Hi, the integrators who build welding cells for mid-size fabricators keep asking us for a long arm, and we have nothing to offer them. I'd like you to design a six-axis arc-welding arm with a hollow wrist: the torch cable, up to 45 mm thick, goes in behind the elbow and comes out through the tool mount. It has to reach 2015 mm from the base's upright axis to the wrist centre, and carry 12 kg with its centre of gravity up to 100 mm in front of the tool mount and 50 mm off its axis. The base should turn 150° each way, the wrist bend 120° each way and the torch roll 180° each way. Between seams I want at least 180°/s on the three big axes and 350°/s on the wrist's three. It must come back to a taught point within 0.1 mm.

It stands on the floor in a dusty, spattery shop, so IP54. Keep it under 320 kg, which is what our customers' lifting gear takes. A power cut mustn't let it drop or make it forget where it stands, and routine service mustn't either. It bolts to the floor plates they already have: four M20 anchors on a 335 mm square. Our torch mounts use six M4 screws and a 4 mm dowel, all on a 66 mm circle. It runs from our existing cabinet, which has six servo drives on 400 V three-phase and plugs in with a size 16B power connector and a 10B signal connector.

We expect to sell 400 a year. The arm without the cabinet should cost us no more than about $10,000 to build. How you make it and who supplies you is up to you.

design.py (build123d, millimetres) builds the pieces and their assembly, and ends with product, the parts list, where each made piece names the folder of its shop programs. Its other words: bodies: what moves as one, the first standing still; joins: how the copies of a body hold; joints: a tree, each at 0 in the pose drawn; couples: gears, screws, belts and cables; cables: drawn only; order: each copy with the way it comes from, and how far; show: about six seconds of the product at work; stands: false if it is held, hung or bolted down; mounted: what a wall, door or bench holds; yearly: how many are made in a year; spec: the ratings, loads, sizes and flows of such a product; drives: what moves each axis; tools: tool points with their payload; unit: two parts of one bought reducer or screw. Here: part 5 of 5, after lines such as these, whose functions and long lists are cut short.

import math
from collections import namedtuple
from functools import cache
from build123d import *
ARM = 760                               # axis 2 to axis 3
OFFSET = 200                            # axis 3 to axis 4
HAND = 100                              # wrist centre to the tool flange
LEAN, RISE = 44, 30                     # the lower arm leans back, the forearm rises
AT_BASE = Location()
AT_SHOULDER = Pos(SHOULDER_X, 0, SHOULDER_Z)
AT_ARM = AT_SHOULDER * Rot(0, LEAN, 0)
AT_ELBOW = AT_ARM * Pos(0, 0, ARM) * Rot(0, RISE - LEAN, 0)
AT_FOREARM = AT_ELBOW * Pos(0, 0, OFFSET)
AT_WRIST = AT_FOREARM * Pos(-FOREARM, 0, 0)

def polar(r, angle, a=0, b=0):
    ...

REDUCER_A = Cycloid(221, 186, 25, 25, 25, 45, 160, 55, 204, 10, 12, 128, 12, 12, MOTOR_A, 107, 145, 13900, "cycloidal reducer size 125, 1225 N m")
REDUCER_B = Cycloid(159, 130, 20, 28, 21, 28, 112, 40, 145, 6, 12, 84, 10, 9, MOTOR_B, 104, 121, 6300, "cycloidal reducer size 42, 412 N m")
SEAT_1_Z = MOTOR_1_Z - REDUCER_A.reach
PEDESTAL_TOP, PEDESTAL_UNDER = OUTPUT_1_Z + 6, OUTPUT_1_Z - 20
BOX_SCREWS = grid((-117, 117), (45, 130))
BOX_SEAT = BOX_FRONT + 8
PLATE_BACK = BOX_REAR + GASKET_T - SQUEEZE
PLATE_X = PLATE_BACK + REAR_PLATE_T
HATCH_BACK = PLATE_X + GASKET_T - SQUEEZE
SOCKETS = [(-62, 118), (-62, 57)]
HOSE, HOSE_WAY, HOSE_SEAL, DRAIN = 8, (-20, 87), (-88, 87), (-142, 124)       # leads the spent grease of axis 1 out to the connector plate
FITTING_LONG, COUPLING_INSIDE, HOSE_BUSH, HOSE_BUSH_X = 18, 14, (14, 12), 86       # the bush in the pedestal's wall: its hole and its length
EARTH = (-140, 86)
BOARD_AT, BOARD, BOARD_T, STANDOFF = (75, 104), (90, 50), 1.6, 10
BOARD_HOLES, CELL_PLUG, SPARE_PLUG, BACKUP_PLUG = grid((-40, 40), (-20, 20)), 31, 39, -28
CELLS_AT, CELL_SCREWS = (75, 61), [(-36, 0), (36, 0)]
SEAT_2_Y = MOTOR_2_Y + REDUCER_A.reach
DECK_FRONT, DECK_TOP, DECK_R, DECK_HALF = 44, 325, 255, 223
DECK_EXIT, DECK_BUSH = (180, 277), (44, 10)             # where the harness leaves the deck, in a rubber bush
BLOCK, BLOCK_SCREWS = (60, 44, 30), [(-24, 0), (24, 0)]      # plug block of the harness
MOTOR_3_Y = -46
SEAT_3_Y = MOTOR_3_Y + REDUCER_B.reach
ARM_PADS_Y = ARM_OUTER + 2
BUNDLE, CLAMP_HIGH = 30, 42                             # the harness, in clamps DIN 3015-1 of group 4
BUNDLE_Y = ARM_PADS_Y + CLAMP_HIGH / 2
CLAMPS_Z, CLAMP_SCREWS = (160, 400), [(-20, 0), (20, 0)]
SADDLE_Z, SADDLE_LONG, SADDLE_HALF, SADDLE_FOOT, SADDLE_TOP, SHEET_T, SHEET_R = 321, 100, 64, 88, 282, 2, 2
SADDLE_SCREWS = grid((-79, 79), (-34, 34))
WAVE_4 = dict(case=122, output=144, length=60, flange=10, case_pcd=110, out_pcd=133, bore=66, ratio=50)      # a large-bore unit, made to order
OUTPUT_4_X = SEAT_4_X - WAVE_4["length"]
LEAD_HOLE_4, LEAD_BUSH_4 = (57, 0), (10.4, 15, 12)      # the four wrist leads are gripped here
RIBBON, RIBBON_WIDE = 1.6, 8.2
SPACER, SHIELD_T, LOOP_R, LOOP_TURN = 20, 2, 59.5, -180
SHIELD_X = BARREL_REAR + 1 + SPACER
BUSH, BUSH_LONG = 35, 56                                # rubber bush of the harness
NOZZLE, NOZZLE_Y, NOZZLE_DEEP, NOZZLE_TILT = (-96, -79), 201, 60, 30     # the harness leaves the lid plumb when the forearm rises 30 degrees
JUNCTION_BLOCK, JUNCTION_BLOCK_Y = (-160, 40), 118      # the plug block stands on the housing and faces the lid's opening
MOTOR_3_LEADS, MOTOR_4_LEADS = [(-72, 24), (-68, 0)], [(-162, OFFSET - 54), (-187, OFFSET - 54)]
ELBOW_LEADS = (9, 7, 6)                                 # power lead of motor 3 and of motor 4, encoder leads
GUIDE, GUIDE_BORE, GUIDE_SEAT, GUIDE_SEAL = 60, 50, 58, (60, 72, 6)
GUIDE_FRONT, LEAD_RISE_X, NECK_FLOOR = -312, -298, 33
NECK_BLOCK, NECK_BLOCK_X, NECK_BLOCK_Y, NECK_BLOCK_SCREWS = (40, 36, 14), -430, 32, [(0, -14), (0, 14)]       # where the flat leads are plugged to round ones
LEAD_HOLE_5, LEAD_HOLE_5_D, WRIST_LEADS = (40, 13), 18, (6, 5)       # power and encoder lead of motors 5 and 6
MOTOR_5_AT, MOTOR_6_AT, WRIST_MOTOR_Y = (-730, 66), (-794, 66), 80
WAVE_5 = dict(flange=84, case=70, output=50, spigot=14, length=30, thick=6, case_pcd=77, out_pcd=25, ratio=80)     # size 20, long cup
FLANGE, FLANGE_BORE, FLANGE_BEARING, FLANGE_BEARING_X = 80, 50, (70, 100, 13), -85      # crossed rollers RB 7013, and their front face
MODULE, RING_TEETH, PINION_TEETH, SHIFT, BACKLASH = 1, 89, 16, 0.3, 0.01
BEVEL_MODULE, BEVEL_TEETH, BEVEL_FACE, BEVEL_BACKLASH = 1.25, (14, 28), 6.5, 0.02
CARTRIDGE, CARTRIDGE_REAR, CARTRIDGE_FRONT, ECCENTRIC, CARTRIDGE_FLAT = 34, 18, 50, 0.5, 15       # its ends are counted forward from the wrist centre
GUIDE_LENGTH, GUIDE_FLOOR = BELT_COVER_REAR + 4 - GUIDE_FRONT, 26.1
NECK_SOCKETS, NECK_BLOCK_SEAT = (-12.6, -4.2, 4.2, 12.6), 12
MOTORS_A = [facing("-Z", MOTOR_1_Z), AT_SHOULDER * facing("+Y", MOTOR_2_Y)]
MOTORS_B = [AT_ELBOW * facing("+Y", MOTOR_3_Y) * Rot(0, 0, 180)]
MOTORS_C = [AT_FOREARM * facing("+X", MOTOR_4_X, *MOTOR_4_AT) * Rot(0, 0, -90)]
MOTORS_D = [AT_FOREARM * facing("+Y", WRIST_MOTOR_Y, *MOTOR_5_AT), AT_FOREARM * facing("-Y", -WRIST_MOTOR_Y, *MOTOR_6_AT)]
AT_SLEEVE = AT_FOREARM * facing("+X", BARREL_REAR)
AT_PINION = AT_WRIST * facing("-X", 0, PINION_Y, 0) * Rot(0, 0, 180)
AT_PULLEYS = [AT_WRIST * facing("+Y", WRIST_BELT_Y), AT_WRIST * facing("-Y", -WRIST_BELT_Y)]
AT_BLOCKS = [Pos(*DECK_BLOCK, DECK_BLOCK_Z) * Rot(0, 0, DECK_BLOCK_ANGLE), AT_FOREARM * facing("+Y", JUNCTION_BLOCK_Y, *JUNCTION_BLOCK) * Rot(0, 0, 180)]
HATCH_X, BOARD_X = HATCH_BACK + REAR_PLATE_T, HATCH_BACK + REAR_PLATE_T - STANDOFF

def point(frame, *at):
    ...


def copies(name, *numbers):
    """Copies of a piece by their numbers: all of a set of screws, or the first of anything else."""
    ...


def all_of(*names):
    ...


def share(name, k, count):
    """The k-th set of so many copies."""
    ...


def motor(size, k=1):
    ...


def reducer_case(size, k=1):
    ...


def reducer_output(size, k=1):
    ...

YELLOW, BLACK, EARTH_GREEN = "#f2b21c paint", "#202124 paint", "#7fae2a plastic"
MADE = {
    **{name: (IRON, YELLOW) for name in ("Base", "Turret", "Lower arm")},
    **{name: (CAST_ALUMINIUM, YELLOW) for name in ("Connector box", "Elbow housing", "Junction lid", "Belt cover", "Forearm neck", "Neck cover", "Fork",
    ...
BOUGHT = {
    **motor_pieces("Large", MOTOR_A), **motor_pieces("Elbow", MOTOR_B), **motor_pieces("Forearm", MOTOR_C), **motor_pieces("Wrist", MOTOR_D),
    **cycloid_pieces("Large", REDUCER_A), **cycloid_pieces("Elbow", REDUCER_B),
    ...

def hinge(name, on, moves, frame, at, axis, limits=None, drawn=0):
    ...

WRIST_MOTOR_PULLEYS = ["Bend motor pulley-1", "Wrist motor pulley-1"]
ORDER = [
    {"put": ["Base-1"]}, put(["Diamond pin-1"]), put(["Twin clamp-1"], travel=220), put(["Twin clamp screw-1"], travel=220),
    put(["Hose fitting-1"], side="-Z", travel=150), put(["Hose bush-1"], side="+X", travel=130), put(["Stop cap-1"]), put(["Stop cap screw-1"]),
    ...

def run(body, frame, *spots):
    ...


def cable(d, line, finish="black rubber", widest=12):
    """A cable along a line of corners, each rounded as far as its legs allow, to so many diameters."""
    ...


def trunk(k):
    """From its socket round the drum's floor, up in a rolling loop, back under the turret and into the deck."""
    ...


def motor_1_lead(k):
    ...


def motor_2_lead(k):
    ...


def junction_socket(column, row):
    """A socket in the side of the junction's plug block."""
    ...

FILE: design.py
def elbow_lead(d, column, lane, *rest):
    """From the plug block, down past the sleeve."""
    x, y, z = junction_socket(column, 1)
    return cable(d, run("elbow", AT_FOREARM, (x, y, z), (x, y, -20), (lane, 60, -16), *rest))


def bundle_branch(d, across):
    """The power or the signal cores, from the end of the bundle's sleeve to the top of the plug block."""
    (x0, z0), (x1, z1) = (polar(depth, NOZZLE_TILT + 90, *polar(across, NOZZLE_TILT, *NOZZLE)) for depth in (BUSH_LONG, 138))
    return cable(d, run("elbow", AT_FOREARM, (x0, NOZZLE_Y, z0), (x1, NOZZLE_Y, z1), (x1, JUNCTION_BLOCK_Y + BLOCK[2], z1)))


def flat_lead(k):
    """Through the shield, along the cover's rib, back round the guide tube, folded into its groove, and up to the plug block in the neck."""
    side, layer = divmod(k, 2)
    across, deep = (side - 0.5) * (RIBBON_WIDE + 0.2), (layer + 0.5) * RIBBON
    x, hole, (x0, y0, z0) = SHIELD_X + SHIELD_T + 9 + across, (LEAD_HOLE_4[0], (k - 1.5) * RIBBON), junction_socket(k, 0)
    entry = [(x0, y0, z0), (x0, y0, 0), (-152 + k, 95, hole[1]), (-142 + k, *hole), (-118, *hole), (SHIELD_X - 2, *hole), (x, *hole)]
    outer, inner, chord = LOOP_R - deep, GUIDE / 2 + deep, math.cos(math.radians(15))
    turn_at, turn_r = polar((outer + inner) / 2, LOOP_TURN), (outer - inner) / 2
    outer_leg = [(x, *polar(outer / chord, LOOP_TURN + t)) for t in range(135, 0, -30)] + [(x, *polar(outer, LOOP_TURN))]
    turn = [(x, *polar(turn_r * math.sqrt(2), LOOP_TURN + t, *turn_at)) for t in (-45, -135)]
    inner_leg = [(x, *polar(inner, LOOP_TURN))] + [(x, *polar(inner / chord, LOOP_TURN + t)) for t in range(15, 140, 30)]
    floor, socket = GUIDE_FLOOR + deep, (NECK_BLOCK_Y + NECK_BLOCK[2] / 2, NECK_SOCKETS[k])
    groove = [(x, floor + 0.4, -15.5), (x, floor, across), (OUTPUT_4_X + 2, floor, across), (OUTPUT_4_X - 4, floor, across),
              (LEAD_RISE_X + 2, floor + 9.5, across), (-360, floor + 9.5, across), (-390, *socket), (NECK_BLOCK_X + NECK_BLOCK[0] / 2, *socket)]
    return cable(RIBBON, run("elbow", AT_FOREARM, *entry, *outer_leg, turn[0]) + run("forearm", AT_FOREARM, turn[1], *inner_leg, *groove), widest=38)


def wrist_lead(k):
    """From the plug block in the neck into the motor box; those of motor 6 lie in a loop, so that it is plugged in outside."""
    far, encoder = divmod(k, 2)
    socket, hole = (NECK_BLOCK_Y + NECK_BLOCK[2] / 2, NECK_SOCKETS[k]), (LEAD_HOLE_5[0] + (3.4, -2.2)[encoder], LEAD_HOLE_5[1] + (-3.1, 3.1)[far])
    x, tail, (x5, _), (x6, _) = (-694, -687)[far], MOTOR_5_AT[1] + (10, -10)[encoder], MOTOR_5_AT, MOTOR_6_AT
    neck = [(NECK_BLOCK_X - NECK_BLOCK[0] / 2, *socket), (-480, *socket), (-555, *hole), (x, *hole)]
    if not far:
        box = [(x, hole[0], tail), (x, -52, tail), (x5, -52, tail), (x5, -28, tail)]
    else:
        y = (50, 62)[encoder]
        loop = [(-764, y, 39), (-764, y, 88), (x6, y, 88)] if encoder else [(-806, y, 39)]
        box = [(x, hole[0], 99.6), (-768, y, 99.6), (-838, y, 97), (-838, y, 39), *loop, (x6, y, tail), (x6, 28, tail)]
    return cable(WRIST_LEADS[encoder], run("forearm", AT_FOREARM, *neck, *box), widest=3.3)


# The controller's cabinet feeds the two sockets; its two-channel stop circuit cuts the drives, and the brakes fall in.
# Motor rail: six drives on 560 V DC from 400 V three-phase, which gives a motor 396 V at most; at its axis's top speed none makes more than 320 V.
#   Axes 1 and 2: 3 kW, 9 A, 27 A peak, 2.5 mm2; axis 3: 1.5 kW, 4.5 A, 13.5 A peak, 1.5 mm2; axis 4: 400 W, 1.4 A, 4.2 A peak, 0.5 mm2;
#   axes 5 and 6: 200 W, 0.8 A, 2.4 A peak, 0.25 mm2. Power socket (two contacts a phase for axes 1 and 2), power trunk, plug block,
#   then one power lead for each motor; those of motors 5 and 6 are flat through axis 4 and round from the plug block in the neck.
#   The cabinet has the fuses; the motors shed their heat through flange and casting.
# Brake rail: 24 V, 3.4 A from the cabinet's six brake outputs (0.9, 0.9, 0.7 and 3 x 0.3 A), on a pair in each power lead.
# Encoder rail: 5 V, 0.9 A from the drives, with their serial pairs: signal socket, signal trunk, plug block, then one encoder lead for each motor.
# Backup rail: 3.6 V, 0.3 mA from the cell pack through the battery board to the signal socket; it keeps the encoders' turn counts.
#   A new pack goes on the board's spare plug before the old one comes off.
#   While the flat leads are unplugged, a second pack on the neck's plug block feeds the encoders of axes 5 and 6.
# Earth: from the power socket to the earth screw, on to box and base, in each power lead (0.75 mm2 at least) to the motor's frame, and from the bundle to the lower arm.
CABLES = [
    trunk(0), trunk(1), motor_1_lead(0), motor_1_lead(1), motor_2_lead(0), motor_2_lead(1),
    # the bundle hangs slack past axes 2 and 3, long enough for their whole ranges
    cable(BUNDLE, run("turret", AT_BLOCKS[0], (0, BLOCK[1] / 2, BLOCK[2] / 2))
          + run("turret", AT_BASE, *[(x, *DECK_EXIT) for x in (113.6, DECK_FRONT + 13, DECK_FRONT - 4, 21)], (-133, 135, 241), (-141, 216, 405))
          + run("lower arm", AT_ARM, (0, BUNDLE_Y, -6), (0, BUNDLE_Y, CLAMPS_Z[0] - 15), (0, BUNDLE_Y, CLAMPS_Z[1] + 15),
                (0, BUNDLE_Y, ARM - 230), (62, BUNDLE_Y, ARM - 110), (40, BUNDLE_Y, ARM - 30))
          + run("elbow", AT_FOREARM, *[(x, y, z) for depth, y in ((-90, BUNDLE_Y), (-26, NOZZLE_Y), (BUSH_LONG, NOZZLE_Y))
                                       for x, z in [polar(depth, NOZZLE_TILT + 90, *NOZZLE)]])),
    bundle_branch(14, 6), bundle_branch(10, -8),
    *[elbow_lead(d, column, lane, (lane, 10, -64), (x, y, z - OFFSET), (x, MOTOR_3_Y + 18, z - OFFSET), (x, end, z - OFFSET))
      for d, column, lane, y, (x, z), end in ((ELBOW_LEADS[0], 3, -150, 6, MOTOR_3_LEADS[0], -70), (ELBOW_LEADS[2], 1, -174, -2, MOTOR_3_LEADS[1], -128))],
    elbow_lead(ELBOW_LEADS[1], 2, -162, (-162, 22, -54), (-162, -20, -54), (-162, -89, -54)),
    elbow_lead(ELBOW_LEADS[2], 0, -187, (-187, 22, -54), (-187, -20, -54), (-187, -72, -54), (-220, -82, -54), (-220, -99, -54)),
    *[flat_lead(k) for k in range(4)], *[wrist_lead(k) for k in range(4)],
    # the hose for the spent grease of axis 1
    cable(HOSE, run("base", AT_BASE, (0, 0, PEDESTAL_UNDER - FITTING_LONG), (0, 0, HOSE_WAY[1] - 8), (60, *HOSE_WAY), (125, *HOSE_WAY), (180, *HOSE_SEAL),
                    (232, *HOSE_SEAL), (262, *DRAIN), (PLATE_X - COUPLING_INSIDE, *DRAIN)), "white plastic", 3.5),
    cable(4, run("base", AT_BASE, (PLATE_BACK - 6, *EARTH), (264, *EARTH), (264, -96, SOCKETS[0][1]), (PLATE_X - 18, -96, SOCKETS[0][1])), EARTH_GREEN),
    cable(4, run("base", AT_BASE, (PLATE_BACK - 6, EARTH[0], EARTH[1] - 3), (262, EARTH[0], EARTH[1] - 3),
                 (244, *BOX_SCREWS[0]), (BOX_SEAT + 6, *BOX_SCREWS[0])), EARTH_GREEN),
    cable(4, run("lower arm", AT_ARM, (18, BUNDLE_Y, CLAMPS_Z[0] + 15), (18, BUNDLE_Y, CLAMPS_Z[0] + 45),
                 *[(SADDLE_SCREWS[2][0], ARM_PADS_Y + 6, SADDLE_Z + z) for z in (-70, -38)]), EARTH_GREEN),
    # the backup lead is long enough to lay the hatch beside the box
    cable(5, run("base", AT_BASE, *[(x, BOARD_AT[0] + BACKUP_PLUG, BOARD_AT[1]) for x in (BOARD_X - BOARD_T, 244)],
                 (244, 140, 104), (244, 140, 56), (244, 20, 56), (250, -40, 60), (PLATE_X - 18, -40, 60))),
    *[cable(1.6, run("base", AT_BASE, *[(x, CELLS_AT[0] + 27, CELLS_AT[1] + 7.5 * up) for x in (HATCH_BACK - 9, 268 + 2 * up)],
                     *[(x, BOARD_AT[0] + CELL_PLUG, BOARD_AT[1] + 1.25 * up) for x in (268 + 2 * up, BOARD_X - BOARD_T)]), colour)
      for up, colour in ((1, "red plastic"), (-1, "black plastic"))],
]

product = {
    "name": "Six-axis hollow-wrist welding arm, 12 kg at 2015 mm",
    "yearly": 400,
    "pieces": {**{name: {"folder": name.lower().replace(" ", "_"), "material": material, "finish": finish}
                  for name, (material, finish) in MADE.items()}, **BOUGHT},
    "bodies": {
        "base": ["Base-1"],
        "turret": all_of("Turret", "Deck cover", "Deck seal", "Deck bush", "Large grommet", "Small grommet", "Plug block",
                         "Zero pointer", "Stop screw", "Large case screw", "Large motor screw", "Deck cover screw", "Pointer screw")
        + motor("Large", 1) + motor("Large", 2) + reducer_case("Large", 1) + reducer_case("Large", 2) + ["Twin clamp-2", "Twin clamp screw-2"]
        + share("Grease plug", 1, 3) + [c for name in ("Large motor O-ring", "Large reducer O-ring", "Plug block screw") for c in copies(name, 1, 2)],
        "lower arm": all_of("Lower arm", "Buffer", "Dust seal", "Cable saddle", "Cable guard", "Elbow output screw",
                            "Buffer screw", "Bundle clamp screw", "Saddle screw", "Guard screw")
        + reducer_output("Large", 2) + reducer_output("Elbow") + share("Large output screw", 2, 12)
        + copies("Diamond pin", 2, 3) + copies("Bundle clamp", 1, 2) + share("Clinch nut", 1, 4) + copies("Grease plug", 4, 5) + ["Stop cap-2", "Stop cap screw-2"],
        "elbow": all_of("Elbow housing", "Elbow cap", "Junction lid", "Harness bush", "Belt cover", "Guide tube seal",
                        "Sleeve bearing outer ring", "Forearm belt", "Forearm reducer case", "Forearm reducer rollers",
                        "Elbow motor O-ring", "Elbow reducer O-ring", "Elbow case screw", "Elbow motor screw",
                        "Lid screw", "Belt cover screw", "Forearm case screw", "Forearm motor screw",
                        "Cap O-ring", "Belt shield", "Shield screw", "Elbow lead bush", "Forearm lead bush", "Wrist lead bush")
        + motor("Elbow") + motor("Forearm") + reducer_case("Elbow") + ["Plug block-2"] + share("Plug block screw", 2, 2)
        + copies("Grease plug", 6, 7) + copies("Encoder lead bush", 1, 2) + share("Wide washer", 1, 3) + share("Spacer", 1, 3),
        "forearm": all_of("Forearm neck", "Guide tube", "Shrink sleeve", "Neck cover", "Neck plate", "Fork",
                          "Far wrist cover", "Near wrist cover", "Bend belt", "Flange belt", "Forearm reducer flexspline",
                          "Wrist reducer case", "Trunnion bearing outer ring", "Forearm output screw",
                          "Neck cover screw", "Neck plate screw", "Fork screw", "Wrist cover screw",
                          "Motor plate screw", "Wrist motor screw", "Wrist case screw", "Wrist plug block", "Wrist plug block screw")
        + motor("Wrist", 1) + motor("Wrist", 2) + copies("Motor plate", 1, 2) + ["Dowel-1", "Diamond pin-4"],
        "wrist": all_of("Wrist body", "Wrist nose", "Trunnion", "Trunnion bearing inner ring",
                        "Pinion cartridge", "Cartridge shim", "Gear bore cap", "Flange bearing outer ring", "Rear flange seal", "Front flange seal",
                        "Wrist reducer flexspline", "Wrist output screw", "Trunnion screw", "Cartridge set screw", "Nose screw", "Small diamond pin")
        + [c for name in ("Sealing cap", "Shaft bearing outer ring", "Pinion bearing outer ring") for c in copies(name, 1, 2)]
        + copies("Grease plug", 8, 9),
        "flange": all_of("Tool flange", "Ring gear", "Flange bearing inner ring", "Ring gear screw"),
        **{f"rotor {k}": [f"Large {part}-{k}" for part in ("motor rotor", "input gear", "input gear screw")] for k in (1, 2)},
        "rotor 3": all_of("Elbow motor rotor", "Elbow input gear", "Elbow input gear screw"),
        "rotor 4": all_of("Forearm motor rotor", "Forearm motor pulley", "End washer", "Forearm pulley screw"),
        **{f"rotor {4 + k}": [f"Wrist motor rotor-{k}", pulley, f"Pulley set screw-{k}"] for k, pulley in enumerate(WRIST_MOTOR_PULLEYS, 1)},
        "sleeve": all_of("Pulley sleeve", "Sleeve bearing inner ring", "Snap ring", "Forearm reducer wave generator"),
        "wave generator": ["Wrist reducer wave generator-1", "Bend pulley-1", "End washer-2", "Wrist pulley screw-1"],
        "bevel shaft": all_of("Bevel pinion", "Pulley key", "Shim", "Preload shim", "Flange pulley")
        + copies("Shaft bearing inner ring", 1, 2) + ["End washer-3", "Wrist pulley screw-2"],
        "pinion": all_of("Pinion shaft", "Wheel key", "Bevel wheel") + copies("Pinion bearing inner ring", 1, 2) + ["Shim-2"],
    },
    # The shrink sleeve grips by shrinking, and the round dowel by its m6 in an H7 hole.
    "joins": [[a, b, "press"] for a, b in (
        *[(c, "Battery hatch-1") for c in share("Standoff", 1, 4)], *[(c, "Cable saddle-1") for c in share("Clinch nut", 1, 4)],
        ("Diamond pin-1", "Base-1"), ("Diamond pin-2", "Large reducer output-2"), ("Diamond pin-3", "Lower arm-1"),
        ("Diamond pin-4", "Forearm neck-1"), ("Dowel-1", "Forearm neck-1"), ("Small diamond pin-1", "Wrist body-1"),
        ("Bevel wheel-1", "Pinion shaft-1"), ("Shrink sleeve-1", "Guide tube-1"), ("Deck bush-1", "Turret-1"), ("Hose bush-1", "Base-1"),
        *[(c, "Elbow housing-1") for c in all_of("Elbow lead bush", "Forearm lead bush", "Wrist lead bush") + copies("Encoder lead bush", 1, 2)],
        ("Cable seal-1", "Connector box-1"), ("Deck seal-1", "Turret-1"), ("Harness bush-1", "Junction lid-1"), ("Elbow cap-1", "Elbow housing-1"),
        ("Guide tube-1", "Forearm neck-1"), ("Guide tube seal-1", "Belt cover-1"), ("Sleeve bearing inner ring-1", "Pulley sleeve-1"),
        ("Sealing cap-1", "Wrist body-1"), ("Sealing cap-2", "Wrist body-1"), ("Rear flange seal-1", "Wrist body-1"), ("Front flange seal-1", "Wrist nose-1"),
        ("Trunnion bearing inner ring-1", "Trunnion-1"), ("Gear bore cap-1", "Wrist body-1"),
        *[(f"{name} ring-{k}", seat) for k in (1, 2) for name, seat in (("Shaft bearing outer", "Trunnion-1"), ("Shaft bearing inner", "Bevel pinion-1"),
                                                                        ("Pinion bearing outer", "Pinion cartridge-1"),
                                                                        ("Pinion bearing inner", "Pinion shaft-1"))])],
    "joints": [
        hinge("axis 1", "base", "turret", AT_BASE, (0, 0, SEAT_1_Z), (0, 0, 1), (-170, 170)),
        hinge("axis 2", "turret", "lower arm", AT_SHOULDER, (0, SEAT_2_Y, 0), (0, -1, 0), (-100, 155), -LEAN),
        hinge("axis 3", "lower arm", "elbow", AT_ELBOW, (0, SEAT_3_Y, 0), (0, -1, 0), (-160, 86), LEAN - RISE),
        hinge("axis 4", "elbow", "forearm", AT_FOREARM, (OUTPUT_4_X, 0, 0), (-1, 0, 0), (-200, 200)),
        hinge("axis 5", "forearm", "wrist", AT_WRIST, (0, 0, 0), (0, -1, 0), (-135, 135)),
        hinge("axis 6", "wrist", "flange", AT_WRIST, (FLANGE_BEARING_X, 0, 0), (-1, 0, 0), (-210, 210)),
        *[hinge(f"rotor {k}", on, f"rotor {k}", at, (0, 0, 0), (0, 0, 1))
          for k, (on, at) in enumerate(zip(("turret", "turret", "elbow", "elbow", "forearm", "forearm"), MOTORS_A + MOTORS_B + MOTORS_C + MOTORS_D), 1)],
        hinge("sleeve", "elbow", "sleeve", AT_SLEEVE, (0, 0, 0), (0, 0, 1)),
        hinge("wave generator", "forearm", "wave generator", AT_PULLEYS[0], (0, 0, 0), (0, 0, 1)),
        hinge("bevel shaft", "wrist", "bevel shaft", AT_PULLEYS[1], (0, 0, 0), (0, 0, 1)),
        hinge("pinion", "wrist", "pinion", AT_PINION, (0, 0, CARTRIDGE_FRONT), (0, 0, 1)),
    ],
    "couples": [
        {"follows": "rotor 1", "drive": "axis 1", "ratio": REDUCER_A.ratio, "between": ["Large input gear-1", "Large reducer crankshaft-1"], "unit": True},
        {"follows": "rotor 2", "drive": "axis 2", "ratio": -REDUCER_A.ratio, "between": ["Large input gear-2", "Large reducer crankshaft-4"], "unit": True},
        {"follows": "rotor 3", "drive": "axis 3", "ratio": REDUCER_B.ratio, "between": ["Elbow input gear-1", "Elbow reducer crankshaft-1"], "unit": True},
        {"follows": "sleeve", "drive": "axis 4", "ratio": WAVE_4["ratio"],
         "between": ["Forearm reducer wave generator-1", "Forearm reducer flexspline-1"], "unit": True},
        {"follows": "rotor 4", "drive": "sleeve", "between": ["Forearm motor pulley-1", "Pulley sleeve-1"], "belt": "Forearm belt-1"},
        {"follows": "wave generator", "drive": "axis 5", "ratio": WAVE_5["ratio"],
         "between": ["Wrist reducer wave generator-1", "Wrist reducer flexspline-1"], "unit": True},
        {"follows": "rotor 5", "drive": "wave generator", "between": ["Bend motor pulley-1", "Bend pulley-1"], "belt": "Bend belt-1"},
        {"follows": "pinion", "drive": "axis 6", "ratio": -RING_TEETH / PINION_TEETH, "between": ["Pinion shaft-1", "Ring gear-1"]},
        {"follows": "bevel shaft", "drive": "pinion", "ratio": -BEVEL_TEETH[1] / BEVEL_TEETH[0], "between": ["Bevel pinion-1", "Bevel wheel-1"]},
        {"follows": "rotor 6", "drive": "bevel shaft", "between": ["Wrist motor pulley-1", "Flange pulley-1"], "belt": "Flange belt-1"},
    ],
    # No rating is above what motor and gearing give, or what the reducer or the teeth bear; the drives' current limits keep them there.
    "drives": [
        {"joint": f"axis {axis}", "by": [f"{size} motor stator-{k}", f"{size} motor rotor-{k}"], "rated": rated,
         "peak": peak, "speed": speed, "brake": True, **({"with": "axis 5"} if axis == 6 else {})}
        for axis, size, k, rated, peak, speed in ((1, "Large", 1, 1100, 3060, 206), (2, "Large", 2, 1100, 3060, 206), (3, "Elbow", 1, 410, 1020, 238),
                                                  (4, "Forearm", 1, 62, 185, 442), (5, "Wrist", 1, 34, 44, 412), (6, "Wrist", 2, 24, 40, 700))],
    "tools": [{"on": "Tool flange-1", "at": point(AT_WRIST, -HAND, 0, 0), "payload_kg": 12}],
    "cables": CABLES,
    "order": ORDER,
    "show": [
        {"move": {"axis 1": -50, "axis 2": 35, "axis 3": 25, "axis 5": 60}, "seconds": 1.5},
        {"move": {"axis 2": 90, "axis 3": -20, "axis 4": 45, "axis 5": 50, "axis 6": -110}, "seconds": 1},
        {"move": {"axis 1": 30, "axis 4": -45, "axis 6": 110}, "seconds": 2.5, "steady": True},
        {"move": {"axis 1": 0, "axis 2": 0, "axis 3": 0, "axis 4": 0, "axis 5": 0, "axis 6": 0}, "seconds": 1.5},
    ],
    "stands": False,
    "mounted": ["Base-1"],
    "spec": {"grams": 286000, "volts": 400, "ip": 54},
}
